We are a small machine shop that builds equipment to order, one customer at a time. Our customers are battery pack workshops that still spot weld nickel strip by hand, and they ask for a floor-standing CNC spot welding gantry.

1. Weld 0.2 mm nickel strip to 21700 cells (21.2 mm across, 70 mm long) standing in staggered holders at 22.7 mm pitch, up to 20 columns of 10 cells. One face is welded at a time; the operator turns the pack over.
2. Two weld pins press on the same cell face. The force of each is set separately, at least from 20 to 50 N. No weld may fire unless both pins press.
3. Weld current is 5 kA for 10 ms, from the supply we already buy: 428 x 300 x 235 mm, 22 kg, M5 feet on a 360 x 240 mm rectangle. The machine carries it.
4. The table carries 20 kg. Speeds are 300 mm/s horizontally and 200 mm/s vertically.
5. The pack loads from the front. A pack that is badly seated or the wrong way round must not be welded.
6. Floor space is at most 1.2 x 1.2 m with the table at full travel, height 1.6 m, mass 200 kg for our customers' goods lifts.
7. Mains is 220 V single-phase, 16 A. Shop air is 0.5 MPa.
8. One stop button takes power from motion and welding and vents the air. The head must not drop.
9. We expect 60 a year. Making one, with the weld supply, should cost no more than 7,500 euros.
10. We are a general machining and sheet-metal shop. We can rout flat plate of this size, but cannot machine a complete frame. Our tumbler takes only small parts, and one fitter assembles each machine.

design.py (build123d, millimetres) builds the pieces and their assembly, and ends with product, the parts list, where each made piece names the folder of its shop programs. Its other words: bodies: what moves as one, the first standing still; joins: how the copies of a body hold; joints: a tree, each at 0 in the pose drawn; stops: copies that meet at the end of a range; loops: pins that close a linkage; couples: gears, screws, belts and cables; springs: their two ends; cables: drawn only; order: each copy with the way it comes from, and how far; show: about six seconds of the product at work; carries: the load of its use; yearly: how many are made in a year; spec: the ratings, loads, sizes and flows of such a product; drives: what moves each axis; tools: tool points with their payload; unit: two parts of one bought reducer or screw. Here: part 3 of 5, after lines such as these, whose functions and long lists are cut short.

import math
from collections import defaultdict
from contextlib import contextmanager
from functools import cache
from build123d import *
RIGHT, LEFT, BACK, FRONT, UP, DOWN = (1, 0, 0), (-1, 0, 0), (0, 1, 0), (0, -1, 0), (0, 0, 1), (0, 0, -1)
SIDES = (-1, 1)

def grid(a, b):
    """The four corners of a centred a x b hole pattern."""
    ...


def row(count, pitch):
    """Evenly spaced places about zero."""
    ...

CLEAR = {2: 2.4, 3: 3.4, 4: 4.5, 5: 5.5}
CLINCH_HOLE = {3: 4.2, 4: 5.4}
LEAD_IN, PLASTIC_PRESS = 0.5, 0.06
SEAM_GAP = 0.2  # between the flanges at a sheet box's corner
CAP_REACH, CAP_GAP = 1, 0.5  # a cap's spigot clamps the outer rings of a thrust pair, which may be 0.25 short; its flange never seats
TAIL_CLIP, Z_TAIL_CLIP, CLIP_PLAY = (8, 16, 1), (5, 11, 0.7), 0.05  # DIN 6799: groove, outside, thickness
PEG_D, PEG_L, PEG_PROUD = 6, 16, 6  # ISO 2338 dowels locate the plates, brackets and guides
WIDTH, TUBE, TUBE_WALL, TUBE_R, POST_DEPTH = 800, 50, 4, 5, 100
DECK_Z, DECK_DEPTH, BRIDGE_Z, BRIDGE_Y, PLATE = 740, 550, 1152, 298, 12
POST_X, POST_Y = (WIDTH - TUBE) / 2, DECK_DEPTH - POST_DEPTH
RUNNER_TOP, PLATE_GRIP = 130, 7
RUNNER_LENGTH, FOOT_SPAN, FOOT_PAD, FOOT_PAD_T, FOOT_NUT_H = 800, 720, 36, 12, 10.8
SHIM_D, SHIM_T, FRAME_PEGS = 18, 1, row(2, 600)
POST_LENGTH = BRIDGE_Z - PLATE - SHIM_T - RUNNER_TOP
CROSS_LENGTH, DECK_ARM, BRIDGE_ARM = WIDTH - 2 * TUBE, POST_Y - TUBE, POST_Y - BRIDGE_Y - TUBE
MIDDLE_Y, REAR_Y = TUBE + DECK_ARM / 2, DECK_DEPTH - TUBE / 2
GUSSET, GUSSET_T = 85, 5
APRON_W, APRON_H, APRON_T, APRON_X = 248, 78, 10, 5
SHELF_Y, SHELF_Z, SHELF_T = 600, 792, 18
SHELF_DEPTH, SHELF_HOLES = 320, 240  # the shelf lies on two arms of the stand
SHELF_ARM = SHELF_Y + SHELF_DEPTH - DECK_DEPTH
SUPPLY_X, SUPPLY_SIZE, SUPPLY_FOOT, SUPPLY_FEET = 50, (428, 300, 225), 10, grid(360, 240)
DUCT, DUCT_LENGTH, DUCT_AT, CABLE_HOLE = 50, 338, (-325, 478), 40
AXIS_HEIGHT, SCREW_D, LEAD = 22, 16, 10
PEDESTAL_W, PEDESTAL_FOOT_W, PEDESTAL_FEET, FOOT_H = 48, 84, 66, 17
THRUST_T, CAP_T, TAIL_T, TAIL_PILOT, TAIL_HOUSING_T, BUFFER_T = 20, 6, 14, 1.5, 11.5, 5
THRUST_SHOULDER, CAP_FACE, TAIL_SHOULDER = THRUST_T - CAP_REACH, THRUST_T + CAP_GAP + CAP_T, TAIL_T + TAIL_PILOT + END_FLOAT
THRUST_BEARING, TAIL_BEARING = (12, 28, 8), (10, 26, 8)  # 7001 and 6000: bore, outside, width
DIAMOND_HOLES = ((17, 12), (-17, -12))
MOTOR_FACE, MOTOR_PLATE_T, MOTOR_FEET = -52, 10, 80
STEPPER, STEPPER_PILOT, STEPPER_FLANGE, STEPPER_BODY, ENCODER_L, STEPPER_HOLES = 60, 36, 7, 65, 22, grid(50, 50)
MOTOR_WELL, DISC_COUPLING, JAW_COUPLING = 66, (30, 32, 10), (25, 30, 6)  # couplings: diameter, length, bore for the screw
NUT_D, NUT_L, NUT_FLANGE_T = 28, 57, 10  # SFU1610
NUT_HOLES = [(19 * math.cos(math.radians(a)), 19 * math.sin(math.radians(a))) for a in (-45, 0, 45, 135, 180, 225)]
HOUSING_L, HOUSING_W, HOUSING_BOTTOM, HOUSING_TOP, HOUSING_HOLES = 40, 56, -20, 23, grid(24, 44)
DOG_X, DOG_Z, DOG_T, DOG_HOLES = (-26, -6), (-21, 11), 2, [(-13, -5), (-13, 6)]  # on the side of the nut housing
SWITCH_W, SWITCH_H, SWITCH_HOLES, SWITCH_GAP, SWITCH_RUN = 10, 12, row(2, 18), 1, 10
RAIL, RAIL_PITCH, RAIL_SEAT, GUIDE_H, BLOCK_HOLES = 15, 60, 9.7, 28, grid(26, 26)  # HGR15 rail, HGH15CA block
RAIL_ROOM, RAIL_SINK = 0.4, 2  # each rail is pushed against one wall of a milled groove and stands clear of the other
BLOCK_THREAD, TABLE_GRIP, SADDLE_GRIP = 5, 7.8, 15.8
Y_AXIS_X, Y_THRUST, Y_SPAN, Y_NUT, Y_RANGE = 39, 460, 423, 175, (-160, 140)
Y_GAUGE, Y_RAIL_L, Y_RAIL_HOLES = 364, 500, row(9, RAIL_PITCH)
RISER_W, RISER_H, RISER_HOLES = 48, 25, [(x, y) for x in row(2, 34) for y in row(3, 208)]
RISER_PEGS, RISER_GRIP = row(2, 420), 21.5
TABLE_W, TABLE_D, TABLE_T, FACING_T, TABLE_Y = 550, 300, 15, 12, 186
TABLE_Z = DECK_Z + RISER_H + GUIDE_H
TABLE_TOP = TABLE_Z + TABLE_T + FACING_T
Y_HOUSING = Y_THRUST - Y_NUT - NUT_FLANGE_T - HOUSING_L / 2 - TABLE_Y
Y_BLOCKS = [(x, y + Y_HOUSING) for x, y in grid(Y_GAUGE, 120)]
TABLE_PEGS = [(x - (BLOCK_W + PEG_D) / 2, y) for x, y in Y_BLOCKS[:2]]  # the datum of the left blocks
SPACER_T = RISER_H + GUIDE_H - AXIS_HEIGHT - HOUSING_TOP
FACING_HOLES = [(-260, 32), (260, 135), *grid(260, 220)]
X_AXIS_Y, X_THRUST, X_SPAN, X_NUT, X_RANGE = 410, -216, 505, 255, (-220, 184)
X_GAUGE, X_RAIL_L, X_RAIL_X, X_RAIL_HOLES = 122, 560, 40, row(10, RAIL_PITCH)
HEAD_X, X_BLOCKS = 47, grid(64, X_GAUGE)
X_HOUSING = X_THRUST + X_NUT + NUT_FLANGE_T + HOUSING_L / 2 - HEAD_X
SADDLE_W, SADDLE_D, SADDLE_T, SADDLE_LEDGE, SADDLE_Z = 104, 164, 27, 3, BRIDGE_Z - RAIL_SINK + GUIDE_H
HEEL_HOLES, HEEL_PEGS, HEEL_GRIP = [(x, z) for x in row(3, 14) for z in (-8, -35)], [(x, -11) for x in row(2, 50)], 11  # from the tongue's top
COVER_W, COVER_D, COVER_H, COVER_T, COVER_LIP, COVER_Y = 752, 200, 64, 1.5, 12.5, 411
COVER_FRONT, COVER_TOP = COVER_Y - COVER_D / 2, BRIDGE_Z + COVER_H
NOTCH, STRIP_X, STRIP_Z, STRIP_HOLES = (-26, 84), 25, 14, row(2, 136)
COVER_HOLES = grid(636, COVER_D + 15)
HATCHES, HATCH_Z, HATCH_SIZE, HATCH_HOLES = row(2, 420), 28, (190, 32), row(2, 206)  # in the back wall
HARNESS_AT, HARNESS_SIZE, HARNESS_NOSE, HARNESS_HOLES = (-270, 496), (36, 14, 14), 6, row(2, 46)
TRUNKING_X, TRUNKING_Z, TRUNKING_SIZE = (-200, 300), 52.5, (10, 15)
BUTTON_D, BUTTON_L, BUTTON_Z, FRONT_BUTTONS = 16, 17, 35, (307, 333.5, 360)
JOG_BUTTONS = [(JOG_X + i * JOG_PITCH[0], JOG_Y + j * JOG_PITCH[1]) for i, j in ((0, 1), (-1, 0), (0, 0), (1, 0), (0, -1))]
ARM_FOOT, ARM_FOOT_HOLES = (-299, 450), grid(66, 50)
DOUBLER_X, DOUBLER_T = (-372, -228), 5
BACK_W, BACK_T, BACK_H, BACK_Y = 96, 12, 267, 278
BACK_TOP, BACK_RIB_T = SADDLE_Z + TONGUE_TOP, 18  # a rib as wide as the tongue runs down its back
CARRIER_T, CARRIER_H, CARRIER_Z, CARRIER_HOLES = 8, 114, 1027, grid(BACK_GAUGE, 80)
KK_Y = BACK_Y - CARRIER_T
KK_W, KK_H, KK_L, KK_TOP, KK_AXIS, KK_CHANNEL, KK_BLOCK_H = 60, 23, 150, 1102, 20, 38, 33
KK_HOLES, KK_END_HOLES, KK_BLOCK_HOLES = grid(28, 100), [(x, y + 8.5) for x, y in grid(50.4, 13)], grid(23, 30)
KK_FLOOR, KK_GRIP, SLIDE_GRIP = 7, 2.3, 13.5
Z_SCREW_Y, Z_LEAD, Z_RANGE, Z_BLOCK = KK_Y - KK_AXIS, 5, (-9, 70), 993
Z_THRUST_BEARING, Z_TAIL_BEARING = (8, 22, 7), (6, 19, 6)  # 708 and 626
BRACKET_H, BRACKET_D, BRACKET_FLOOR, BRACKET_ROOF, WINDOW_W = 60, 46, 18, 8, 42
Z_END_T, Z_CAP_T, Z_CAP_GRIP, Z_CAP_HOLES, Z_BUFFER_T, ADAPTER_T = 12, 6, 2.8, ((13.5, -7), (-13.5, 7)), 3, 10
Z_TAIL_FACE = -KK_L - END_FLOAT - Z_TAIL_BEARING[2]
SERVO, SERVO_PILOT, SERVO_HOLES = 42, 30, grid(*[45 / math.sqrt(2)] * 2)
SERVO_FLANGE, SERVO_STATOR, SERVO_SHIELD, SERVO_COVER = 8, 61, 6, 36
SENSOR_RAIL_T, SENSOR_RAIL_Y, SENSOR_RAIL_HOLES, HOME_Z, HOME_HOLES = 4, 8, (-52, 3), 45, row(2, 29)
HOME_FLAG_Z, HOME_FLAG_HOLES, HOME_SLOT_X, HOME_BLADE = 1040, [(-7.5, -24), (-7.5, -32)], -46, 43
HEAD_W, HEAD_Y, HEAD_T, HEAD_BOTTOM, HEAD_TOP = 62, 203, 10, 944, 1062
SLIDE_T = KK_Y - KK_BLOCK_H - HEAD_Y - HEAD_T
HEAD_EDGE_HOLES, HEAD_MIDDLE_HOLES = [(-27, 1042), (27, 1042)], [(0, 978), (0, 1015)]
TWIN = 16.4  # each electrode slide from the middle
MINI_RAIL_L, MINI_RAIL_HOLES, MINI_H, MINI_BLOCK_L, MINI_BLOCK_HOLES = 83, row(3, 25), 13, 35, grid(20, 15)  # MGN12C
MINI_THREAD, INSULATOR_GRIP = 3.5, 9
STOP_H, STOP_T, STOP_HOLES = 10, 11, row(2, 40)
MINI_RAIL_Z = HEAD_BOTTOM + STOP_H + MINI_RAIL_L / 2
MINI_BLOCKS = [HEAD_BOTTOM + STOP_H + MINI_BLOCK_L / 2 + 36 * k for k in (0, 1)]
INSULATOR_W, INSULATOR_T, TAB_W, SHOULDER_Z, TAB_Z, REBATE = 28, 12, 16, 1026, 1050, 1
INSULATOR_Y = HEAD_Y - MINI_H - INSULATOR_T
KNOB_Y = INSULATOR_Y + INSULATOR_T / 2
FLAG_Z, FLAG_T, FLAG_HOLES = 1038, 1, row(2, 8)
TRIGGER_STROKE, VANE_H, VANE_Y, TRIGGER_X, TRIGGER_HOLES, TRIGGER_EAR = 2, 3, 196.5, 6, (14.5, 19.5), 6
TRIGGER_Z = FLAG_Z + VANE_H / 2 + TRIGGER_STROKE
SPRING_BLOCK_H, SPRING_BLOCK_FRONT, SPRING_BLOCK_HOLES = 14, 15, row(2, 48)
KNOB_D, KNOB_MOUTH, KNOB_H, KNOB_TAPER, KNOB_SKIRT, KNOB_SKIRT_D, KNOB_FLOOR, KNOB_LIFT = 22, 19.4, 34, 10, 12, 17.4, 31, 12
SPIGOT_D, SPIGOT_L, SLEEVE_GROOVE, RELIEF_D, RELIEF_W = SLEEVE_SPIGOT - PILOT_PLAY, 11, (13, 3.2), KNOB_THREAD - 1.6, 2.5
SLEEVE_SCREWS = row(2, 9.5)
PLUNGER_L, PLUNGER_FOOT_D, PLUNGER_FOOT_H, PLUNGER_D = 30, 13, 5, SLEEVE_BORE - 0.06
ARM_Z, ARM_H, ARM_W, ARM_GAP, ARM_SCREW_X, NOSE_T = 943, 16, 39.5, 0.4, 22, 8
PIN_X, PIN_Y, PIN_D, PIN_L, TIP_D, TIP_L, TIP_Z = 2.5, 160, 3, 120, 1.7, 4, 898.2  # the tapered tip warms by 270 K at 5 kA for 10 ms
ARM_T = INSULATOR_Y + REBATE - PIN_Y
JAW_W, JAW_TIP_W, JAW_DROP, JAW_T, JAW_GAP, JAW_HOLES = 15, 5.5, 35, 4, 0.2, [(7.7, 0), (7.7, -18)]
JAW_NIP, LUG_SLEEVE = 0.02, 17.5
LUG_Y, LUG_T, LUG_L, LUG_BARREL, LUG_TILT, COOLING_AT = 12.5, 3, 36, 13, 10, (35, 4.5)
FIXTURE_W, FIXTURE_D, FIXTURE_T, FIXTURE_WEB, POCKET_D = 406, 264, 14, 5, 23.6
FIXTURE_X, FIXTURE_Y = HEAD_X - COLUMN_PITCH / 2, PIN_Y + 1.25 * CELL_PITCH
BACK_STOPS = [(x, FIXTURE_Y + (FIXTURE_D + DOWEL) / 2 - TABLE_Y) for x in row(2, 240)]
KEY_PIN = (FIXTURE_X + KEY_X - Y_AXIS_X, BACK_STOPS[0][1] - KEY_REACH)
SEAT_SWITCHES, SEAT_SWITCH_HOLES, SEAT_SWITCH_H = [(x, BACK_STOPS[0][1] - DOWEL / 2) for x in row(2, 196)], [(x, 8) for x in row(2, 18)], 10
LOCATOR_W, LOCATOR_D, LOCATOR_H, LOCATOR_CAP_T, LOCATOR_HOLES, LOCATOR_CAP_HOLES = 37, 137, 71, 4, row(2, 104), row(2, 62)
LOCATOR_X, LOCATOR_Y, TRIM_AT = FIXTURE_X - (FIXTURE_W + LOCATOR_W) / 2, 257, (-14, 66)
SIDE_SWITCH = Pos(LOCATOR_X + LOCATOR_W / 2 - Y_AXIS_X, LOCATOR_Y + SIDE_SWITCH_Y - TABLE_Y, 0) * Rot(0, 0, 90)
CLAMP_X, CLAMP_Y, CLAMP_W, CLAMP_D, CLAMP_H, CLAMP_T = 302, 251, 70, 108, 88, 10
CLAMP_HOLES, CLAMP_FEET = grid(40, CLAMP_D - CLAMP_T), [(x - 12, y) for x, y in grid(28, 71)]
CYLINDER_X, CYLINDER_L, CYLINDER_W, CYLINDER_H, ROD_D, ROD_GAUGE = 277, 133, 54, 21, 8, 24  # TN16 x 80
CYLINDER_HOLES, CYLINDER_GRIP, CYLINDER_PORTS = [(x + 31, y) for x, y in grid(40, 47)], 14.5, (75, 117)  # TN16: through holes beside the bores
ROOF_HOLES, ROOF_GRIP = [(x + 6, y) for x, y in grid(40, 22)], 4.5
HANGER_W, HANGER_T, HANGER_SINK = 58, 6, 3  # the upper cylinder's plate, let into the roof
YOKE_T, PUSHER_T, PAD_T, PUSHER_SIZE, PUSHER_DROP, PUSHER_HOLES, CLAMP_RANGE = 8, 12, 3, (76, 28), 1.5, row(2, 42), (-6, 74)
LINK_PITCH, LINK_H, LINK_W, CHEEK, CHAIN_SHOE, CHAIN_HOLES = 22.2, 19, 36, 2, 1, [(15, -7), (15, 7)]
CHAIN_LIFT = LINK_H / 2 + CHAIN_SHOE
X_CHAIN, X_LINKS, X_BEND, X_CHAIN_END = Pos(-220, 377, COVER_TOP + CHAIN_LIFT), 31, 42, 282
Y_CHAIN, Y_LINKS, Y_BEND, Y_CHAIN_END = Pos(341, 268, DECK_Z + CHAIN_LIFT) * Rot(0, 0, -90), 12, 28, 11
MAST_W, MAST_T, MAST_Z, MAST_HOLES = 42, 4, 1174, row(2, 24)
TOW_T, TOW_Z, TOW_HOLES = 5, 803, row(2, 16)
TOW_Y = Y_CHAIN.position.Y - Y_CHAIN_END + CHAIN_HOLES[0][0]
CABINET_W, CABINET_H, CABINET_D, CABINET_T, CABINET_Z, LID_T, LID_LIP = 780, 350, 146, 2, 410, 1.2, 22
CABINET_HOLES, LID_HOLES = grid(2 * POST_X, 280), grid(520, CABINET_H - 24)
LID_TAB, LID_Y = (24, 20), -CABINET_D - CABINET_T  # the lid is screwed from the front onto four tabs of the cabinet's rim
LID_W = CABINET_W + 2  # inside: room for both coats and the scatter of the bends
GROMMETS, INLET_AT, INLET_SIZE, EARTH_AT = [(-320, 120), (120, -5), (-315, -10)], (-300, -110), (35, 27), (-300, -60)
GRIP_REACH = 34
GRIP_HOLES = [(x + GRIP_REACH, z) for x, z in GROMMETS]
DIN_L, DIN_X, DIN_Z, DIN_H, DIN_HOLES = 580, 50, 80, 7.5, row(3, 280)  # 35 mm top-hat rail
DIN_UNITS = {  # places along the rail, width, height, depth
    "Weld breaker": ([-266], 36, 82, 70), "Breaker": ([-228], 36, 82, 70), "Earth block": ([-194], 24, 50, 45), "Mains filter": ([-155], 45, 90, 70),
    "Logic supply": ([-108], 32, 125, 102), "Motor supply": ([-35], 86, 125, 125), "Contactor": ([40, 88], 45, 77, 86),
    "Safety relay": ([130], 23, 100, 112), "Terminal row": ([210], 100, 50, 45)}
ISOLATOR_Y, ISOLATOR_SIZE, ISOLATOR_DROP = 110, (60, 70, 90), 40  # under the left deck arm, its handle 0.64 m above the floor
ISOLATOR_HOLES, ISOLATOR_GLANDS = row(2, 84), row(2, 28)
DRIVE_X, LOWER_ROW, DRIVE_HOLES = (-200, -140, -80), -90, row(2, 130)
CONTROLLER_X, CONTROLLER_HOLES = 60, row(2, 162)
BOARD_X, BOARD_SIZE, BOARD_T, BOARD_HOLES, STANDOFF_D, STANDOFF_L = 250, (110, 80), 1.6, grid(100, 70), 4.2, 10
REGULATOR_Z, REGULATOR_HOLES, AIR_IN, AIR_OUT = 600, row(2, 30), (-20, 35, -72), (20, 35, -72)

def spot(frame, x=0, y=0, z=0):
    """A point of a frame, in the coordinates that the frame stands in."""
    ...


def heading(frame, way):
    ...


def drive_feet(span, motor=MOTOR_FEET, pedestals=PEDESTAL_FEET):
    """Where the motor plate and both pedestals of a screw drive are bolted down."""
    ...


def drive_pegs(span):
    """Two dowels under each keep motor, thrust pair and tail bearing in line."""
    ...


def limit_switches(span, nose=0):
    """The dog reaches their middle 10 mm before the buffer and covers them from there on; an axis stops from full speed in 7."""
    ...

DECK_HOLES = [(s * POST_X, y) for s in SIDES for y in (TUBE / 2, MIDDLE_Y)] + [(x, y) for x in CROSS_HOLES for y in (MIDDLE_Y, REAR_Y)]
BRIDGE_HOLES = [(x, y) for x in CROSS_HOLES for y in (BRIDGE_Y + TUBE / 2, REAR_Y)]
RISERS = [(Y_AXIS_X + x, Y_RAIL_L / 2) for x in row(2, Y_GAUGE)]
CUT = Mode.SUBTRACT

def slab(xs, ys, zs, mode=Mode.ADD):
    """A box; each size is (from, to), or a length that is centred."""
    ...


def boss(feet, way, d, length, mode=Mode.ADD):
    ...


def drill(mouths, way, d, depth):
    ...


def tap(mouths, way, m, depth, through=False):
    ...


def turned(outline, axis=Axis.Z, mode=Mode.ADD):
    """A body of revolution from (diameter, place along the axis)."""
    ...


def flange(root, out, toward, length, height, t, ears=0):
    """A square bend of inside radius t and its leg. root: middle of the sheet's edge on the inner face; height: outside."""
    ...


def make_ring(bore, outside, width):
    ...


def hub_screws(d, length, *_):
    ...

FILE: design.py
@cache
def make_right_arm():
    """Origin: between the pins, at the height of its screws."""
    with BuildPart() as p:
        with BuildSketch(Plane.XZ) as outline:
            Polygon((ARM_GAP, -JAW_DROP), (JAW_TIP_W, -JAW_DROP), (JAW_W, -ARM_H / 2), (ARM_W, -ARM_H / 2), (ARM_W, ARM_H / 2), (ARM_GAP, ARM_H / 2), align=None)
            fillet(outline.vertices().sort_by_distance((JAW_W, -ARM_H / 2))[0], 4.2)
        extrude(amount=-ARM_T)
        slab((0, ARM_W), (NOSE_T, ARM_T), (-JAW_DROP, -ARM_H / 2), CUT)
        drill([(PIN_X, 0, ARM_H / 2)], DOWN, PIN_D, ARM_H + JAW_DROP)
        tap([(JAW_HOLES[0][0], 0, JAW_HOLES[0][1])], BACK, 3, NOSE_T)
        tap([(JAW_HOLES[1][0], 0, JAW_HOLES[1][1])], BACK, 3, NOSE_T, True)
        drill([(ARM_SCREW_X, 0, 0)], BACK, CLEAR[5], ARM_T)
        tap([(ARM_W, LUG_Y, 0)], LEFT, 8, 10.4)
        tap([(*COOLING_AT, ARM_H / 2)], DOWN, 4, ARM_H, True)  # cooling air passes from the nipple to the muffler
    return p.part


@cache
def make_left_arm():
    with BuildPart() as p:
        mirror(make_right_arm(), Plane.YZ)
    return p.part


@cache
def make_right_pin_clamp():
    """It bears on the pin and on a heel, so that its screws squeeze the pin."""
    with BuildPart() as p:
        with BuildSketch(Plane.XZ):
            Polygon((ARM_GAP, -JAW_DROP), (JAW_TIP_W, -JAW_DROP), (JAW_W, -ARM_H / 2 - 2), (JAW_W, ARM_H / 2), (ARM_GAP, ARM_H / 2), align=None)
        extrude(amount=JAW_T)
        slab((0, JAW_W - 4.5), (-JAW_GAP, 0), 2 * JAW_DROP, CUT)
        drill([(PIN_X, JAW_NIP, ARM_H / 2)], DOWN, PIN_D, ARM_H + JAW_DROP)
        drill([(x, 0, z) for x, z in JAW_HOLES], FRONT, CLEAR[3], JAW_T)
    return p.part


@cache
def make_left_pin_clamp():
    with BuildPart() as p:
        mirror(make_right_pin_clamp(), Plane.YZ)
    return p.part


@cache
def make_electrode_pin():
    with BuildPart() as p:
        turned([(0, 0), (TIP_D, 0), (PIN_D, TIP_L), (PIN_D, PIN_L), (0, PIN_L)])
    return p.part


@cache
def make_weld_lug():
    """The palm lies on z = 0 and the barrel points along x."""
    with BuildPart() as p:
        boss([(0, 0, 0)], UP, 18, LUG_T)
        slab((0, 18), 12, (0, LUG_T))
        boss([(14, 0, LUG_BARREL / 2 + 0.5)], RIGHT, LUG_BARREL, LUG_L - 14)
        drill([(0, 0, 0)], UP, 8.4, LUG_T)
    return p.part


def make_lug_sleeve():
    return make_ring(LUG_BARREL - PLASTIC_PRESS, LUG_BARREL + 3, LUG_SLEEVE)


@cache
def make_air_fitting(d, length):
    with BuildPart() as p:
        with BuildSketch():
            RegularPolygon(3.5, 6, major_radius=False)
        extrude(amount=3)
        boss([(0, 0, 0)], UP, d, length)
        boss([(0, 0, 0)], DOWN, 4, 6)
        drill([(0, 0, -6)], UP, 2, length + 6)
    return p.part


# ======== Control cabinet; its origin is the middle of the back wall, inside

@cache
def make_cabinet():
    t = CABINET_T
    w, h = CABINET_W - 4 * t, CABINET_H - 4 * t
    with BuildPart() as p:
        slab(w, (0, t), h)
        for s in SIDES:
            flange((0, 0, s * h / 2), (0, 0, s), FRONT, w, CABINET_D, t, ears=2 * t)
            flange((s * w / 2, 0, 0), (s, 0, 0), FRONT, h, CABINET_D, t, ears=t - SEAM_GAP)
            for x, _ in LID_HOLES[::2]:
                flange((x, t - CABINET_D, s * (CABINET_H / 2 - t)), FRONT, (0, 0, -s), *LID_TAB, t)
        drill([(x, LID_Y, z) for x, z in LID_HOLES], BACK, CLINCH_HOLE[4], t)
        drill([(x, 0, z) for x, z in CABINET_HOLES], BACK, 4.8, t)
        drill([(x, 0, z) for x, z in GROMMETS], BACK, CABLE_HOLE + 4, t)
        drill([(BOARD_X + x, 0, LOWER_ROW + z) for x, z in BOARD_HOLES], BACK, STANDOFF_D, t)
        drill([(x, 0, z) for x, z in panel_screws() + GRIP_HOLES + [EARTH_AT]], BACK, CLINCH_HOLE[4], t)
        with Locations((INLET_AT[0], 0, INLET_AT[1])):
            Box(INLET_SIZE[0], 4 * t, INLET_SIZE[1], mode=CUT)
    return p.part


def panel_screws():
    return ([(DIN_X + x, DIN_Z) for x in DIN_HOLES] + [(x, LOWER_ROW + z) for x in DRIVE_X for z in DRIVE_HOLES]
            + [(CONTROLLER_X + x, LOWER_ROW) for x in CONTROLLER_HOLES])


@cache
def make_cabinet_lid():
    w = LID_W - 2 * LID_T
    with BuildPart() as p:
        slab(w, (-LID_T, 0), CABINET_H)
        for s in SIDES:
            flange((s * w / 2, 0, 0), (s, 0, 0), BACK, CABINET_H, LID_LIP, LID_T)
            flange((0, 0, s * CABINET_H / 2), (0, 0, s), BACK, w, LID_LIP, LID_T)
        drill([(x, 0, z) for x, z in LID_HOLES], FRONT, 5.2, LID_T)
        drill([(EARTH_AT[0], 0, EARTH_AT[1])], FRONT, CLEAR[4], LID_T)
        with BuildSketch(Plane.XZ):  # air enters below and leaves above
            with Locations(*[(x, z) for x in row(24, 22) for z in row(2, 250)]):
                SlotOverall(45, 5, rotation=90)
        extrude(amount=LID_T, mode=CUT)
    return p.part


@cache
def make_din_rail():
    with BuildPart() as p:
        slab(DIN_L, (-DIN_H, 0), 27)
        slab(DIN_L, (-DIN_H, 1 - DIN_H), 35)
        slab(DIN_L, (-DIN_H, -1), 25, CUT)
        drill([(x, 0, 0) for x in DIN_HOLES], FRONT, CLEAR[4], 1)
    return p.part


@cache
def make_din_unit(name):
    """Origin: on the face of the rail, behind whose lips it catches."""
    _, w, h, d = DIN_UNITS[name]
    with BuildPart() as p:
        slab(w, (14 - d, 3), h)
        slab(w, (-d, 14 - d), h - 30)  # the steps carry the terminals
        slab(w, (0, 1.05), 35.1, CUT)
        slab(w, (0, 3), 34, CUT)
        drill([(x, 14 - d, z) for x in row(w // 11, 10) for z in row(2, h - 15)], BACK, 5.5, 3)
    return p.part


@cache
def make_axis_drive(depth):
    with BuildPart() as p:
        slab(34, (-3, 0), 142)
        slab(34, (-depth, 0), 116)
        for z in row(3, 36):  # plugs: power and motor, encoder, step and direction
            slab(12, (-depth - 10, -depth), (z - 15, z + 15))
        drill([(0, 0, z) for z in DRIVE_HOLES], FRONT, CLEAR[4], 3)
    return p.part


@cache
def make_controller():
    with BuildPart() as p:
        slab(174, (-3, 0), 100)
        slab(150, (-45, 0), 100)
        for z in row(2, 76):
            slab(130, (-55, -45), (z - 6, z + 6))
        drill([(x, 0, 0) for x in CONTROLLER_HOLES], FRONT, CLEAR[4], 3)
    return p.part


@cache
def make_interface_board():
    with BuildPart() as p:
        slab(*BOARD_SIZE, (0, BOARD_T))
        drill([(x, y, 0) for x, y in BOARD_HOLES], UP, 3.2, BOARD_T)
    return p.part


@cache
def make_grommet():
    groove = CABLE_HOLE + 4
    with BuildPart() as p:
        turned([(CABLE_HOLE, -2), (groove + 4, -2), (groove + 4, 0), (groove, 0), (groove, CABINET_T), (groove + 1.5, CABINET_T), (groove, CABINET_T + 2), (CABLE_HOLE, CABINET_T + 2)])
    return p.part


@cache
def make_bundle_clamp():
    """Takes the pull off the terminals, just inside a grommet."""
    with BuildPart() as p:
        boss([(0, -3, 0)], FRONT, CABLE_HOLE + 4, 7)
        slab((0, 28), (-10, -3), 12)
        slab((25, GRIP_REACH + 6), (-3, 0), 12)
        drill([(0, 0, 0)], FRONT, CABLE_HOLE, 10)
        drill([(GRIP_REACH, 0, 0)], FRONT, CLEAR[4], 3)
    return p.part


@cache
def make_mains_inlet():
    w, h = INLET_SIZE
    with BuildPart() as p:
        slab(w + 8, (CABINET_T, CABINET_T + 3), h + 6)
        slab(w - 0.2, (-24, CABINET_T), h - 0.2)
        slab(12, (-2, 0), h + 1)  # catches
        slab(29, (-16, CABINET_T + 3), 21, CUT)  # IEC 60320 C20
    return p.part


@cache
def make_main_switch():
    """Origin: between its two screws, under the deck arm."""
    d, w, h = ISOLATOR_SIZE
    with BuildPart() as p:
        slab(d, w, (-h, 0))
        fillet(p.edges().filter_by(Axis.X).group_by(Axis.Z)[0], 6)
        slab(30, 2 * ISOLATOR_HOLES[1] + 12, (-3, 0))
        boss([(d / 2, y, -ISOLATOR_DROP) for y in ISOLATOR_GLANDS], RIGHT, 21, 18)
        drill([(0, y, 0) for y in ISOLATOR_HOLES], DOWN, CLEAR[4], 3)
    return p.part


@cache
def make_main_switch_handle():
    with BuildPart() as p:
        boss([(0, 0, 0)], LEFT, 50, 8)
        slab((-26, -8), 12, 48)
        drill([(-17, -6, 14)], BACK, 8, 12)  # for a padlock
    return p.part


# ======== Standard fasteners

def socket(z, flats, depth):
    with BuildSketch(Plane.XY.offset(z)) as key:
        RegularPolygon(flats / 2, 6, major_radius=False)
    extrude(key.sketch, -depth, mode=CUT)


@cache
def make_cap_screw(m, length):
    head, key = {2: (3.8, 1.5), 3: (5.5, 2.5), 4: (7, 3), 5: (8.5, 4)}[m]
    with BuildPart() as p:
        turned([(0, -length), (0.77 * m, -length), (m, 0.12 * m - length), (m, 0), (head, 0), (head, 0.9 * m), (0.9 * head, m), (0, m)])
        socket(m, key, 0.55 * m)
    return p.part


@cache
def make_button_screw(m, length):
    with BuildPart() as p:
        turned([(0, -length), (0.77 * m, -length), (m, 0.12 * m - length), (m, 0), (1.9 * m, 0), (1.9 * m, 0.08 * m), (1.73 * m, 0.22 * m), (0.8 * m, 0.55 * m), (0, 0.55 * m)])
        socket(0.55 * m, m / 2 + 0.5, 0.33 * m)
    return p.part


@cache
def make_countersunk_screw(m, length):
    with BuildPart() as p:
        turned([(0, -length), (0.8 * m, -length), (m, 0.1 * m - length), (m, -0.62 * m), (2.24 * m, 0), (0, 0)])
        socket(0, 2.5, 0.44 * m)
    return p.part


@cache
def make_set_screw(m, length):
    with BuildPart() as p:
        turned([(0, -length), (0.77 * m, -length), (m, 0.12 * m - length), (m, 0), (0, 0)])
        socket(0, m / 2, 0.6 * m)
    return p.part


@cache
def make_peg():
    with BuildPart() as p:
        boss([(0, 0, 0)], UP, PEG_D, PEG_L)
        chamfer(p.edges().filter_by(GeomType.CIRCLE), 0.1 * PEG_D)
    return p.part


@cache
def make_clinch_nut(m):
    d, height = {3: (6.3, 1.5), 4: (7.9, 2)}[m]
    with BuildPart() as p:
        turned([(m, -0.9), (CLINCH_HOLE[m], -0.9), (CLINCH_HOLE[m], 0), (d, 0), (d, height), (m, height)])
    return p.part


@cache
def make_hex_screw(m, length):
    flats, head = {5: (8, 3.5), 8: (13, 5.3)}[m]
    with BuildPart() as p:
        with BuildSketch():
            RegularPolygon(flats / 2, 6, major_radius=False)
        extrude(amount=head)
        turned([(0, -length), (0.85 * m, -length), (m, 0.075 * m - length), (m, 0), (0, 0)])
    return p.part


# ======== Where each copy goes, in the order of assembly. Screws in the drives and on moving parts get medium thread lock.

PLACES, BODIES, JOINS, ORDER = defaultdict(list), defaultdict(list, frame=[]), [], []
STEPS = [ORDER]
ALONG_X = Rot(0, 90, 0)  # lays a piece that is drawn along z along x


def copies(name, body, places):
    names = []
    for place in places if isinstance(places, list) else [places]:
        PLACES[name].append(place)
        names.append(f"{name}-{len(PLACES[name])}")
    BODIES[body] += names
    return names


def step(names, way=None, travel=60, **words):
    STEPS[-1].append({"put": names, **({"from": way, "travel": travel} if way else {}), **words})
    return names


def fit(name, body, places, way=None, travel=60, **words):
    return step(copies(name, body, places), way, travel, **words)


def facing(point, way):
    """The place of a piece whose z points along way."""
    return Plane(point, z_dir=way).location


def screws(name, body, points, way, frame=Pos(), beyond=8, **words):
    """Screws whose heads bear at points of a frame; way is the side they come from."""
    way = heading(frame, way)
    return fit(name, body, [facing(spot(frame, *p), way) for p in points], way, int(name.rpartition("x")[2]) + beyond, **words)


def join(how, firsts, seconds):
    JOINS.extend([a, b, how] for a, b in zip(firsts, seconds * len(firsts)))


def pegs(body, points, way, host, frame=Pos(), proud=PEG_PROUD):
    """Dowels pressed into host at points of a frame."""
    way = heading(frame, way)
    join("press", fit("Dowel 6x16", body, [facing(spot(frame, *p), way) * Pos(0, 0, proud - PEG_L) for p in points], way, 30), host)


@contextmanager
def bench(name, way, travel):
    """What is fitted inside is built aside and brought in as one."""
    STEPS.append([])
    yield
    ORDER.append({"group": name, "steps": STEPS.pop()})
    step([f"@{name}"], way, travel)


def bearing(size, fixed, turning, place, way, travel):
    inner, outer = copies(f"Inner ring {size}", turning, place), copies(f"Outer ring {size}", fixed, place)
    step(inner + outer, way, travel)
    return inner, outer

def build_stand():
    deck_z, bridge_z, runner_z = DECK_Z - PLATE - SHIM_T - TUBE / 2, BRIDGE_Z - PLATE - SHIM_T - TUBE / 2, RUNNER_TOP - TUBE / 2
    shelf_z, pad_z = SHELF_Z - SHELF_T - TUBE / 2, RUNNER_TOP - TUBE
    feet = [(x, y + RUNNER_LENGTH / 2) for x, y in grid(2 * POST_X, FOOT_SPAN)]
    pair = lambda y, z: [Pos(s * POST_X, y, z) for s in SIDES]
    # All seams of the stand are MIG fillets.
    runners = fit("Runner", "frame", pair(RUNNER_LENGTH / 2, runner_z))
    join("weld", fit("Foot pad", "frame", [Pos(x, y, pad_z) for x, y in feet], DOWN), sorted(2 * runners))
    join("weld", runners, fit("Cross tube", "frame", Pos(0, REAR_Y, runner_z) * Rot(180, 0, 0), UP, 80))
    posts = fit("Post", "frame", pair(POST_Y + POST_DEPTH / 2, RUNNER_TOP + POST_LENGTH / 2), UP)
    join("weld", posts, runners)
    for z in (deck_z, bridge_z):
        join("weld", posts, fit("Cross tube", "frame", Pos(0, REAR_Y, z), BACK, 80))
    deck_arms = fit("Deck arm", "frame", pair(MIDDLE_Y, deck_z), FRONT)
    bridge_arms = fit("Bridge arm", "frame", pair(POST_Y - BRIDGE_ARM / 2, bridge_z), FRONT)
    shelf_arms = fit("Shelf arm", "frame", pair(DECK_DEPTH + SHELF_ARM / 2, shelf_z), BACK)
    join("weld", deck_arms + bridge_arms + shelf_arms, posts)
    join("weld", deck_arms, fit("Cross tube", "frame", Pos(0, MIDDLE_Y, deck_z), UP, 80))
    deck_beam = fit("Deck beam", "frame", Pos(0, TUBE / 2, deck_z), FRONT)
    bridge_beam = fit("Bridge beam", "frame", Pos(0, BRIDGE_Y + TUBE / 2, bridge_z), FRONT)
    join("weld", deck_arms + bridge_arms, 2 * deck_beam + 2 * bridge_beam)
    for tubes, z, up in ((runners, runner_z, 1), (deck_arms, deck_z, -1), (bridge_arms, bridge_z, -1)):
        corners = [(s * (WIDTH / 2 - TUBE_R - GUSSET_T / 2), POST_Y, z + up * TUBE / 2) for s in SIDES]
        gussets = fit("Gusset", "frame", [Plane(c, x_dir=FRONT, z_dir=(-up, 0, 0)).location for c in corners], (0, -1, up))
        join("weld", 2 * gussets, tubes + posts)
    join("weld", fit("Apron", "frame", Pos(APRON_X, BRIDGE_Y, bridge_z - TUBE / 2), DOWN), bridge_beam)
    ends = [(beam, (s * WIDTH / 2, y + TUBE / 2, z), (s, 0, 0)) for beam, y, z in ((deck_beam, 0, deck_z), (bridge_beam, BRIDGE_Y, bridge_z)) for s in SIDES]
    for s, runner, arm in zip(SIDES, runners, shelf_arms):
        ends += [([runner], (s * POST_X, 0, runner_z), FRONT), ([runner], (s * POST_X, RUNNER_LENGTH, runner_z), BACK), ([arm], (s * POST_X, DECK_DEPTH + SHELF_ARM, shelf_z), BACK)]
    for tube, point, way in ends:
        join("press", fit("Tube cap", "frame", facing(point, way), way, 30), tube)
    for k, (x, y) in enumerate(feet):
        with bench(f"foot {k + 1}", DOWN, 60):
            fit("Levelling foot", "frame", Pos(x, y, 0))
            fit("Foot nut", "frame", Pos(x, y, pad_z - FOOT_PAD_T - FOOT_NUT_H), UP, 70)
    # The shims are peeled until deck and bridge plate lie flat. Their dowels are reamed into the frame with X set square to Y.
    fit("Shim", "frame", [Pos(x, y, z - PLATE - SHIM_T) for holes, z in ((DECK_HOLES, DECK_Z), (BRIDGE_HOLES, BRIDGE_Z)) for x, y in holes], UP, 20)
    fit("Deck", "frame", Pos(0, 0, DECK_Z), FRONT, 600)
    screws("Cap screw M4x12", "frame", [(x, y, DECK_Z - PLATE + PLATE_GRIP) for x, y in DECK_HOLES], UP)
    fit("Bridge plate", "frame", Pos(0, BRIDGE_Y, BRIDGE_Z), UP)
    screws("Cap screw M4x12", "frame", [(x, y, BRIDGE_Z - PLATE + PLATE_GRIP) for x, y in BRIDGE_HOLES], UP)
    for plate, z in (("Deck-1", DECK_Z), ("Bridge plate-1", BRIDGE_Z)):
        pegs("frame", [(x, REAR_Y, z) for x in FRAME_PEGS], UP, [plate], proud=-2)


def build_drive(axis, frame, span, nut, slide, plate, housing_name, nose=0):
    """Ball screw, bearings, coupling and motor of X or Y. The screw is carried in by its two pedestals; the motor follows on its bolted plate."""
    rotor, tail, head = f"{axis.lower()} screw", heading(frame, RIGHT), heading(frame, LEFT)
    at = lambda x: frame * Pos(x, 0, 0)
    pegs("frame", [(x, y, -AXIS_HEIGHT) for x, y in drive_pegs(span)], UP, [plate], frame)
    with bench(f"{axis} drive", UP, 80):
        screw, housing = copies(f"{axis} ball screw", rotor, frame), at(nut + NUT_FLANGE_T + HOUSING_L / 2)
        step(screw + copies(f"{axis} ball nut", slide, at(nut)))
        fit(housing_name, slide, housing, tail, span)
        screws("Button screw M5x20", slide, [(nut, y, z) for y, z in NUT_HOLES], LEFT, frame)  # low heads leave the buffer its stroke
        fit("Limit dog", slide, housing * Pos(0, HOUSING_W / 2, 0), heading(frame, BACK))
        screws("Button screw M3x6", slide, [(x, HOUSING_W / 2 + DOG_T, z) for x, z in DOG_HOLES], BACK, housing)
        buffer = fit("Buffer", "frame", at(CAP_FACE) * ALONG_X, head, 80)
        join("glue", buffer, fit("Bearing cap", "frame", at(CAP_FACE - CAP_T), head, 80))
        for k in (1, 2):
            bearing(7001, "frame", rotor, at(THRUST_SHOULDER - k * THRUST_BEARING[2]) * ALONG_X, head, 60)
        fit("Thrust pedestal", "frame", frame, head)
        screws("Cap screw M3x10", "frame", [(CAP_FACE - 3.2, y, z) for y, z in DIAMOND_HOLES], RIGHT, frame)
        fit("Locknut M12", rotor, at(THRUST_SHOULDER - 2 * THRUST_BEARING[2]) * Rot(0, -90, 0), head)
        buffer = fit("Buffer", "frame", at(span - BUFFER_T) * ALONG_X, tail)
        join("glue", buffer, fit("Tail pedestal", "frame", at(span), tail))
        inner, _ = bearing(6000, "frame", rotor, at(span + TAIL_SHOULDER) * ALONG_X, tail, 30)
        join("press", inner, screw)
        join("snap", fit("E-clip 8", rotor, at(span + TAIL_SHOULDER + TAIL_BEARING[2]) * ALONG_X, UP, 30), screw)
        fit("Tail housing", "frame", at(span + TAIL_T), tail)
        screws("Cap screw M3x14", "frame", [(span + TAIL_T + TAIL_HOUSING_T - 3.2, y, z) for y, z in DIAMOND_HOLES], RIGHT, frame)
    fit("Motor plate", "frame", at(MOTOR_FACE), UP, 80)
    screws("Cap screw M5x25", "frame", [(x, y, FOOT_H - AXIS_HEIGHT) for x, y in drive_feet(span)], UP, frame, 50)
    coupling = fit("Disc coupling", rotor, at(-11) * Rot(0, -90, 0), head, 160)  # through the motor plate's bore
    shaft = copies("Stepper rotor", rotor, at(MOTOR_FACE))
    step(copies("Stepper", "frame", at(MOTOR_FACE)) + copies("Stepper encoder", "frame", at(MOTOR_FACE - STEPPER_BODY)) + shaft, head, 160)
    screws("Cap screw M4x16", "frame", [(MOTOR_FACE - STEPPER_FLANGE, y, z) for y, z in STEPPER_HOLES], LEFT, frame)
    screws("Cap screw M3x10", rotor, hub_screws(*DISC_COUPLING), FRONT, PLACES["Disc coupling"][-1], 70)
    join("clamp", 2 * coupling, screw + shaft)
    fit("Limit switch", "frame", [frame * Pos(x, y, -AXIS_HEIGHT) for x, y in limit_switches(span, nose)], UP)
    screws("Cap screw M3x20", "frame", [(x + i, y, SWITCH_H - AXIS_HEIGHT) for x, y in limit_switches(span, nose) for i in SWITCH_HOLES], UP, frame)


def build_table():
    turn, riser_top, table = Rot(0, 0, 90), DECK_Z + RISER_H, Pos(Y_AXIS_X, TABLE_Y, TABLE_Z)
    pegs("frame", [(x, y + j, DECK_Z) for x, y in RISERS for j in RISER_PEGS], UP, ["Deck-1"])
    fit("Riser", "frame", [Pos(x, y, DECK_Z) for x, y in RISERS], UP)
    screws("Cap screw M5x30", "frame", [(x + i, y + j, DECK_Z + RISER_GRIP) for x, y in RISERS for i, j in RISER_HOLES], UP)
    fit("Y rail", "frame", [Pos(x, y, riser_top) * turn for x, y in RISERS], UP)
    screws("Cap screw M4x20", "frame", [(x, y + j, riser_top + RAIL_SEAT) for x, y in RISERS for j in Y_RAIL_HOLES], UP)
    for blocks in (Y_BLOCKS[1::2], Y_BLOCKS[::2]):
        fit("Guide block", "table", [table * Pos(x, y, -GUIDE_H) * turn for x, y in blocks], FRONT, 350)
    fit("Nut spacer", "table", table * Pos(0, Y_HOUSING, -SPACER_T) * turn, UP)
    with bench("table plate", UP, 60):
        pegs("table", [(x, y, 0) for x, y in TABLE_PEGS], UP, fit("Table plate", "table", table), table, PEG_L - PEG_PROUD)
    screws("Cap screw M4x12", "table", [(x + i, y + j, TABLE_GRIP) for x, y in Y_BLOCKS for i, j in BLOCK_HOLES], UP, table)
    screws("Cap screw M5x25", "table", [(j, Y_HOUSING + i, 9) for i, j in HOUSING_HOLES], UP, table)
    fit("Tow bracket", "table", Pos(Y_AXIS_X + TABLE_W / 2, TOW_Y, TOW_Z), RIGHT)
    screws("Button screw M4x12", "table", [(Y_AXIS_X + TABLE_W / 2 + TOW_T, TOW_Y + y, TOW_Z) for y in TOW_HOLES], RIGHT)
    build_chain("Y", "table", Y_CHAIN, Y_LINKS, Y_BEND, Y_CHAIN_END)
    top = fit("Table facing", "table", table * Pos(0, 0, TABLE_T), UP)
    screws("Cap screw M5x16", "table", [(x, y, TABLE_T + 6.5) for x, y in FACING_HOLES], UP, table)
    join("press", fit("Back stop", "table", [table * Pos(x, y, TABLE_T) for x, y in BACK_STOPS], UP), top)
    join("press", fit("Key pin", "table", table * Pos(*KEY_PIN, TABLE_T), UP), top)
    side = table * Pos(0, 0, TABLE_T + FACING_T) * SIDE_SWITCH
    fit("Seat switch", "table", [table * Pos(x, y, TABLE_T + FACING_T) for x, y in SEAT_SWITCHES] + [side], UP)
    screws("Cap screw M3x20", "table", [(x + i, y + j, TABLE_T + FACING_T + SEAT_SWITCH_H) for x, y in SEAT_SWITCHES for i, j in SEAT_SWITCH_HOLES], UP, table)
    screws("Cap screw M3x20", "table", [(x, y, SEAT_SWITCH_H) for x, y in SEAT_SWITCH_HOLES], UP, side)
    locator = Pos(LOCATOR_X, LOCATOR_Y, TABLE_TOP)
    fit("Locating block", "table", locator, UP)
    screws("Cap screw M5x55", "table", [(0, y, 32) for y in LOCATOR_HOLES], UP, locator, 50)
    with bench("trim stop", LEFT, 50):  # for the upper fixture plate
        fit("Hex screw M5x50", "table", locator * facing((LOCATOR_W / 2 - 50, *TRIM_AT), LEFT))
        fit("Trim nut", "table", locator * facing((-LOCATOR_W / 2, *TRIM_AT), LEFT), RIGHT, 50)
    fit("Locating cap", "table", locator * Pos(0, 0, LOCATOR_H + LOCATOR_CAP_T), UP)
    screws("Countersunk screw M4x16", "table", [(0, y, LOCATOR_H + LOCATOR_CAP_T) for y in LOCATOR_CAP_HOLES], UP, locator)


HANGER_Z = CLAMP_H - CLAMP_T + HANGER_SINK - HANGER_T
CYLINDER_Z = {"lower clamp": TABLE_TOP + CLAMP_T + CYLINDER_H / 2, "upper clamp": TABLE_TOP + HANGER_Z - CYLINDER_H / 2}


def build_clamp():
    box, pad_x = Pos(CLAMP_X, CLAMP_Y, TABLE_TOP), FIXTURE_X + FIXTURE_W / 2

    def cylinder(body, way):
        z = CYLINDER_Z[body]
        pad = Pos(pad_x, CLAMP_Y, z) * Rot(90 - 90 * way[2], 0, 0) * Pos(0, 0, -PUSHER_DROP)
        step(copies("Clamp cylinder", "table", Pos(CYLINDER_X, CLAMP_Y, z)) + copies("Cylinder rods", body, Pos(pad_x + PAD_T + PUSHER_T, CLAMP_Y, z)), way)
        screws("Cap screw M4x20", "table", [(x, y, way[2] * (CYLINDER_GRIP - CYLINDER_H / 2)) for x, y in CYLINDER_HOLES], way, PLACES["Clamp cylinder"][-1])
        pusher = fit("Pusher", body, pad * Pos(PAD_T, 0, 0), LEFT)
        screws("Cap screw M4x10", body, [(pad_x + PAD_T + PUSHER_T - 4, CLAMP_Y + y, z) for y in PUSHER_HOLES], LEFT)
        join("glue", fit("Pusher pad", body, pad, LEFT), pusher)

    with bench("lower clamp", UP, 100):
        fit("Clamp base", "table", box)
        cylinder("lower clamp", UP)
        fit("Clamp wall", "table", [box * Pos(0, y, CLAMP_H / 2) for _, y in CLAMP_HOLES[:2]], UP)
        screws("Cap screw M4x16", "table", [(x, y, CLAMP_T - 5.8) for x, y in CLAMP_HOLES], DOWN, box)
    screws("Cap screw M5x35", "table", [(x, y, CLAMP_T) for x, y in CLAMP_FEET], UP, box)
    with bench("upper clamp", UP, 80):
        fit("Cylinder hanger", "table", box * Pos(0, 0, HANGER_Z))
        cylinder("upper clamp", DOWN)
        fit("Clamp roof", "table", box * Pos(0, 0, CLAMP_H), UP)
        screws("Cap screw M4x10", "table", [(x, y, HANGER_Z + HANGER_T + ROOF_GRIP) for x, y in ROOF_HOLES], UP, box)
    screws("Cap screw M4x16", "table", [(x, y, CLAMP_H - CLAMP_T + 5.8) for x, y in CLAMP_HOLES], UP, box)


def build_bridge():
    saddle, cover = Pos(HEAD_X, X_AXIS_Y, SADDLE_Z), Pos(0, COVER_Y, BRIDGE_Z)
    back, harness = Pos(HEAD_X, BACK_Y, BACK_TOP), Pos(*HARNESS_AT, BRIDGE_Z)
    fit("X rail", "frame", [Pos(X_RAIL_X, X_AXIS_Y + y, BRIDGE_Z - RAIL_SINK) for y in row(2, X_GAUGE)], UP)
    screws("Cap screw M4x16", "frame", [(X_RAIL_X + x, X_AXIS_Y + y, BRIDGE_Z - RAIL_SINK + RAIL_SEAT) for y in row(2, X_GAUGE) for x in X_RAIL_HOLES], UP)
    for blocks in (X_BLOCKS[:2], X_BLOCKS[2:]):
        fit("Guide block", "carriage", [saddle * Pos(x, y, -GUIDE_H) for x, y in blocks], RIGHT, 420)
    fit("Saddle", "carriage", saddle, UP)
    screws("Cap screw M4x20", "carriage", [(x + i, y + j, SADDLE_GRIP) for x, y in X_BLOCKS for i, j in BLOCK_HOLES], UP, saddle)
    screws("Cap screw M5x16", "carriage", [(X_HOUSING + x, y, SADDLE_T) for x, y in HOUSING_HOLES], UP, saddle)
    outlet = fit("Harness socket", "frame", harness, UP)
    screws("Cap screw M3x10", "frame", [(x, 0, 3) for x in HARNESS_HOLES], UP, harness)
    with bench("cover", UP, 100):
        shell = fit("Cover", "frame", cover)
        join("weld", fit("Cover doubler", "frame", cover * Pos(0, 0, COVER_H - COVER_T), DOWN, 80), shell)
        join("press", fit("Clinch nut M3", "frame", [cover * facing((STRIP_X + x, COVER_T - COVER_D / 2, STRIP_Z), BACK) for x in STRIP_HOLES], BACK, 10), shell)
        wall = [cover * facing((x + i, COVER_D / 2 - COVER_T, HATCH_Z), FRONT) for x in HATCHES for i in HATCH_HOLES]
        join("press", fit("Clinch nut M3", "frame", wall, FRONT, 10), shell)
        join("glue", fit("Trunking", "frame", cover * Pos(0, (COVER_D - TRUNKING_SIZE[0]) / 2 - COVER_T, TRUNKING_Z), FRONT, 30), shell)  # self-adhesive back
        front = [facing((x, COVER_FRONT, BRIDGE_Z + BUTTON_Z), FRONT) for x in FRONT_BUTTONS]
        jog = [Pos(x, y, COVER_TOP) for x, y in JOG_BUTTONS]
        fit("Jog button", "frame", jog, UP)
        fit("Button nut", "frame", [at * Pos(0, 0, -COVER_T - 3) for at in jog], DOWN, 70)
        for name, at in zip(("Start button", "Reset button", "Stop button"), front):
            fit(name, "frame", at, FRONT)
        fit("Button nut", "frame", [at * Pos(0, 0, -COVER_T - 3) for at in front], BACK, 25)
        foot = Pos(*ARM_FOOT, COVER_TOP)
        step(copies("Display foot", "frame", foot) + copies("Display arm", "frame", foot), UP)
        screws("Button screw M5x16", "frame", [(x, y, -COVER_T - DOUBLER_T) for x, y in ARM_FOOT_HOLES], DOWN, foot)
    screws("Button screw M3x6", "frame", [(x, y, COVER_T) for x, y in COVER_HOLES], UP, cover)
    join("press", fit("Harness plug", "frame", harness, path=[(0, 0, HARNESS_NOSE + 1), (0, 70, 0)]), outlet)
    fit("Cover hatch", "frame", [cover * Pos(x, COVER_D / 2, HATCH_Z) for x in HATCHES], BACK)
    screws("Button screw M3x6", "frame", [(x + i, COVER_D / 2 + COVER_T, HATCH_Z) for x in HATCHES for i in HATCH_HOLES], BACK, cover)
    fit("Cover strip", "frame", cover * Pos(STRIP_X, -COVER_D / 2, STRIP_Z), path=[(-100, 0, 0), (0, -60, 0)])
    screws("Button screw M3x6", "frame", [(STRIP_X + x, -COVER_D / 2 - COVER_T, STRIP_Z) for x in STRIP_HOLES], FRONT, cover)
    pegs("carriage", [(x, BACK_RIB_T, z) for x, z in HEEL_PEGS], FRONT, ["Saddle-1"], back)
    fit("Back plate", "carriage", back, FRONT)
    screws("Cap screw M5x20", "carriage", [(x, BACK_RIB_T - HEEL_GRIP, z) for x, z in HEEL_HOLES], FRONT, back)
    fit("Chain mast", "carriage", Pos(HEAD_X, BACK_Y, MAST_Z), FRONT, 120)
    screws("Button screw M4x12", "carriage", [(HEAD_X + x, BACK_Y - MAST_T, MAST_Z) for x in MAST_HOLES], FRONT)
    build_chain("X", "carriage", X_CHAIN, X_LINKS, X_BEND, X_CHAIN_END)


def build_z_axis():
    at = lambda z: Pos(HEAD_X, Z_SCREW_Y, KK_TOP + z)
    rail, carrier, end = at(-KK_L / 2), Pos(HEAD_X, KK_Y, CARRIER_Z), -KK_L - Z_END_T
    motor, strip = BRACKET_H + ADAPTER_T, rail * Pos(-KK_W / 2, SENSOR_RAIL_Y, 0)
    with bench("Z unit", FRONT, 100):
        screw = copies("Z ball screw", "z screw", at(0))
        step(copies("Z rail", "carriage", rail) + copies("Z nut block", "head", at(Z_BLOCK - KK_TOP)) + screw)
        buffer = fit("Z buffer", "carriage", at(-CAP_GAP - Z_CAP_T - Z_BUFFER_T), UP)
        join("glue", buffer, fit("Z bearing cap", "carriage", at(-CAP_GAP), UP))
        for k in (0, 1):
            bearing(708, "carriage", "z screw", at(CAP_REACH + k * Z_THRUST_BEARING[2]), UP, 50)
        fit("Z bracket", "carriage", at(0), UP)
        screws("Cap screw M3x30", "carriage", [(x, y, 24) for x, y in KK_END_HOLES], UP, at(0))
        screws("Cap screw M3x10", "carriage", [(x, y, -Z_CAP_GRIP) for x, y in Z_CAP_HOLES], DOWN, at(-CAP_GAP))
        fit("Locknut M8", "z screw", at(CAP_REACH + 2 * Z_THRUST_BEARING[2]), UP)
        coupling = copies("Jaw coupling", "z screw", at(24.5))
        step(coupling + copies("Coupling spider", "z screw", PLACES["Jaw coupling"][0]), UP)
        buffer = fit("Z buffer", "carriage", at(-KK_L), DOWN)
        inner, _ = bearing(626, "carriage", "z screw", at(Z_TAIL_FACE), DOWN, 30)
        join("press", inner, screw)
        join("snap", fit("E-clip 5", "z screw", at(Z_TAIL_FACE - Z_TAIL_CLIP[2]), LEFT, 40), screw)
        join("glue", buffer, fit("Z end plate", "carriage", at(end), DOWN))
        screws("Cap screw M3x14", "carriage", [(x, y, Z_END_T - 6) for x, y in KK_END_HOLES], DOWN, at(end))
        fit("Motor adapter", "carriage", at(BRACKET_H), UP)
        servo, z = copies("Servo rotor", "z screw", at(motor)), motor
        for name, length in (("flange", SERVO_FLANGE), ("stator", SERVO_STATOR), ("shield", SERVO_SHIELD), ("encoder", SERVO_COVER)):
            servo, z = servo + copies(f"Servo {name}", "carriage", at(z)), z + length
        step(servo, UP)
        screws("Cap screw M3x10", "z screw", hub_screws(*JAW_COUPLING), FRONT, PLACES["Jaw coupling"][0], 40)
        join("clamp", 2 * coupling, screw + servo[:1])
        screws("Cap screw M3x25", "carriage", [(x, y, SERVO_FLANGE) for x, y in SERVO_HOLES], UP, at(motor))
        fit("Carrier plate", "carriage", carrier, BACK)
        screws("Cap screw M5x8", "carriage", [(x, -KK_GRIP, z) for x, z in KK_HOLES], FRONT, carrier, 30,
               aside={"Z nut block-1": (0, 0, CARRIER_Z - Z_BLOCK)})  # the block is run to the middle of its rail
    fit("Washer M5", "carriage", [carrier * facing((x, 0, z), FRONT) for x, z in CARRIER_HOLES], FRONT)
    screws("Cap screw M5x20", "carriage", [(x, -1, z) for x, z in CARRIER_HOLES], FRONT, carrier)
    fit("Sensor rail", "carriage", strip, FRONT)
    screws("Cap screw M3x10", "carriage", [(-SENSOR_RAIL_T, 0, z) for z in SENSOR_RAIL_HOLES], LEFT, strip)
    fit("Home sensor", "carriage", strip * Pos(-SENSOR_RAIL_T, 0, HOME_Z), LEFT)
    screws("Button screw M3x6", "carriage", [(-SENSOR_RAIL_T - 2.5, 0, HOME_Z + z) for z in HOME_HOLES], LEFT, strip)


ELECTRODES = {-1: "left", 1: "right"}


def lug_place(s):
    tilt = math.radians(LUG_TILT)
    return Plane((HEAD_X + s * ARM_W, PIN_Y + LUG_Y, ARM_Z), x_dir=(0, math.cos(tilt), math.sin(tilt)), z_dir=(s, 0, 0)).location


def build_head():
    slide, plate, block = Pos(HEAD_X, HEAD_Y + HEAD_T, Z_BLOCK), Pos(HEAD_X, HEAD_Y, 0), Pos(HEAD_X, KNOB_Y, HEAD_TOP)
    with bench("Z slide", FRONT, 60):
        fit("Z slide", "head", slide)
        flag = slide * Pos(-HEAD_W / 2, SLIDE_T, HOME_FLAG_Z - Z_BLOCK)
        fit("Home flag", "head", flag, LEFT)
        screws("Button screw M3x6", "head", [(-FLAG_T, y, z) for y, z in HOME_FLAG_HOLES], LEFT, flag)
    screws("Cap screw M5x20", "head", [(x, SLIDE_T - SLIDE_GRIP, z) for x, z in KK_BLOCK_HOLES], FRONT, slide)
    fit("Head plate", "head", plate * Pos(0, 0, HEAD_TOP), FRONT)
    screws("Cap screw M4x16", "head", [(x, HEAD_T - 5.8, z) for x, z in HEAD_MIDDLE_HOLES], FRONT, plate)
    fit("Mini rail", "head", [plate * Pos(s * TWIN, 0, MINI_RAIL_Z) for s in SIDES], FRONT)
    screws("Cap screw M3x10", "head", [(s * TWIN, -3.5, MINI_RAIL_Z + z) for s in SIDES for z in MINI_RAIL_HOLES], FRONT, plate)
    fit("Stop bar", "head", plate * Pos(0, 0, HEAD_BOTTOM + STOP_H / 2), FRONT)
    screws("Cap screw M3x14", "head", [(x, -6, HEAD_BOTTOM + STOP_H / 2) for x in STOP_HOLES], FRONT, plate)
    for s, side in ELECTRODES.items():
        for z in MINI_BLOCKS:
            fit("Mini block", f"{side} electrode", plate * Pos(s * TWIN, 0, z), UP, 120)
    screws("Cap screw M4x16", "head", [(x, 0, z) for x, z in HEAD_EDGE_HOLES], FRONT, plate)
    fit("Trigger switch", "head", [plate * Pos(0, 0, TRIGGER_Z) * Rot(0, 90 - 90 * s, 0) for s in SIDES], FRONT)
    screws("Cap screw M2x10", "head", [(s * x, -TRIGGER_EAR, TRIGGER_Z) for s in SIDES for x in TRIGGER_HOLES], FRONT, plate)
    for s, side in ELECTRODES.items():
        body, face, arm = f"{side} electrode", Pos(HEAD_X + s * TWIN, INSULATOR_Y, 0), Pos(HEAD_X, PIN_Y, ARM_Z)
        fit("Insulator", body, face * Pos(0, 0, ARM_Z), FRONT)
        screws("Cap screw M3x12", body, [(x, INSULATOR_T - INSULATOR_GRIP, at + z) for at in MINI_BLOCKS for x, z in MINI_BLOCK_HOLES], FRONT, face)
        fit("Trigger flag", body, face * Pos(0, 0, FLAG_Z) * Rot(0, 90 + 90 * s, 0), UP)
        screws("Button screw M3x8", body, [(x, -FLAG_T, FLAG_Z) for x in FLAG_HOLES], FRONT, face)
        fit(f"{side.title()} arm", body, arm, FRONT)  # the air gap between the two poles is set on a feeler gauge
        fit("Washer M5", body, arm * facing((s * ARM_SCREW_X, 0, 0), FRONT), FRONT)
        screws("Cap screw M5x30", body, [(s * ARM_SCREW_X, -1, 0)], FRONT, arm)
        pin = fit("Electrode pin", body, Pos(HEAD_X + s * PIN_X, PIN_Y, TIP_Z), UP)
        join("clamp", fit(f"{side.title()} pin clamp", body, arm, FRONT), pin)
        screws("Cap screw M3x10", body, [(s * x, -JAW_T, z) for x, z in JAW_HOLES], FRONT, arm)
        for name, way in (("Cooling nipple", UP), ("Muffler", DOWN)):
            fit(name, body, arm * facing((s * COOLING_AT[0], COOLING_AT[1], way[2] * ARM_H / 2), way), way, 20)
        with bench(f"{side} lead", (s, 0, 0), 60):
            lug, barrel = fit("Weld lug", body, lug_place(s)), lug_place(s) * Pos(LUG_L - LUG_SLEEVE, 0, LUG_BARREL / 2 + 0.5)
            join("press", fit("Lug sleeve", body, barrel * ALONG_X, heading(barrel, RIGHT), 30), lug)  # shrunk on by heat
        fit("Spring washer M8", body, lug_place(s) * Pos(0, 0, LUG_T), (s, 0, 0))
        screws("Lug bolt M8x12", body, [(0, 0, LUG_T + 0.5)], UP, lug_place(s))
    with bench("spring block", FRONT, 80):
        fit("Spring block", "head", block)
        fit("Spring sleeve", "head", [block * Pos(s * TWIN, 0, SPRING_BLOCK_H) for s in SIDES], UP)
        tip = math.sqrt((SLEEVE_GROOVE[0] / 2) ** 2 - (SLEEVE_SCREWS[1] - 1.15) ** 2)  # the rim of each point bites the groove's floor
        screws("Set screw M3x8", "head", [(s * TWIN + x, -8 - tip, SPRING_BLOCK_H / 2) for s in SIDES for x in SLEEVE_SCREWS], FRONT, block)
        for s, side in ELECTRODES.items():
            fit("Plunger", f"{side} electrode", Pos(HEAD_X + s * TWIN, KNOB_Y, TAB_Z), DOWN)
    screws("Cap screw M4x20", "head", [(x, HEAD_Y + HEAD_T / 2 - KNOB_Y, 9.7) for x in SPRING_BLOCK_HOLES], UP, block)
    for s, side in ELECTRODES.items():
        fit("Force spring", "head", Pos(HEAD_X + s * TWIN, KNOB_Y, TAB_Z + PLUNGER_L), UP)
        fit("Force knob", f"{side} knob", block * Pos(s * TWIN, 0, SPRING_BLOCK_H + KNOB_LIFT), UP)


def chain_pins(links, bend, end):
    """The pins (x, z) of a drag chain: along the floor, round a half circle, and back to x = end."""
    def on_track(s, centre):
        a = min(max(s - centre, 0) / bend, math.pi)
        return min(s, centre) + bend * math.sin(a) - max(s - centre - math.pi * bend, 0), bend * (1 - math.cos(a))

    def root(f, low, high):
        for _ in range(30):
            middle = (low + high) / 2
            low, high = (middle, high) if f(middle) < 0 else (low, middle)
        return low

    def laid(centre):
        s, pins = 0, [(0, 0)]
        for _ in range(links):
            s = root(lambda v: math.dist(on_track(v, centre), pins[-1]) - LINK_PITCH, s, s + 2 * LINK_PITCH)
            pins.append(on_track(s, centre))
        return pins

    return laid(root(lambda centre: laid(centre)[-1][0] - end, 0, links * LINK_PITCH))


def chain_slopes(pins):
    return [math.degrees(math.atan2(abs(b[1] - a[1]), b[0] - a[0])) for a, b in zip(pins, pins[1:])]


def chain_folds(links, bend, end):
    """The angle at each link's first pin."""
    slopes = chain_slopes(chain_pins(links, bend, end))
    return [b - a for a, b in zip([0] + slopes, slopes)]


CHAIN_JOINTS, CHAIN_LOOPS = [], []


def build_chain(axis, slide, frame, links, bend, end):
    pins, across = chain_pins(links, bend, end), heading(frame, FRONT)
    most = math.ceil(2 * math.degrees(math.asin(LINK_PITCH / 2 / bend)))
    fit("Chain anchor", "frame", frame * Pos(-LINK_PITCH, 0, 0), UP, 20)
    screws("Cap screw M3x8", "frame", [(-x, y, 3 - CHAIN_LIFT) for x, y in CHAIN_HOLES], UP, frame)
    before = "frame"
    for k, ((x, z), slope, fold) in enumerate(zip(pins, chain_slopes(pins), chain_folds(links, bend, end))):
        body = f"{axis} chain {k + 1}"
        fit(f"{axis} chain link", body, frame * Pos(x, 0, z) * Rot(0, -slope, 0), in_place="opened")  # its cheeks spring over the pins
        CHAIN_JOINTS.append({"name": body, "type": "hinge", "on": before, "moves": body, "at": spot(frame, x, 0, z), "axis": across,
                             "range": [round(-1 - fold, 1), round(most + 1 - fold, 1)], "limp": True})
        before = body
    driver = frame * Pos(end, 0, 2 * bend) * Rot(0, 180, 0)
    fit("Chain driver", slide, driver, in_place="opened")
    screws("Cap screw M3x8", slide, [(x, y, CHAIN_LIFT - 3) for x, y in CHAIN_HOLES], DOWN, driver)
    CHAIN_LOOPS.append({"between": [before, slide], "at": spot(driver), "axis": across})


PANEL = Pos(0, POST_Y - CABINET_T, CABINET_Z)
REGULATOR = Pos(POST_X, DECK_DEPTH, REGULATOR_Z)
DUMP_VALVE = REGULATOR * Pos(*AIR_OUT)

ISOLATOR = Pos(-POST_X, ISOLATOR_Y, DECK_Z - PLATE - SHIM_T - TUBE)
SUPPLY = Pos(SUPPLY_X, SHELF_Y + SHELF_DEPTH / 2, SHELF_Z)


def earth_lug(point, way):
    """A lug and its spring washer, on a spot that is masked from the paint. Gives the place on top of them."""
    place = facing(point, way)
    fit("Earth lug", "frame", place, way)
    fit("Spring washer M4", "frame", place * Pos(0, 0, 1), way)
    return place * Pos(0, 0, 1.5)
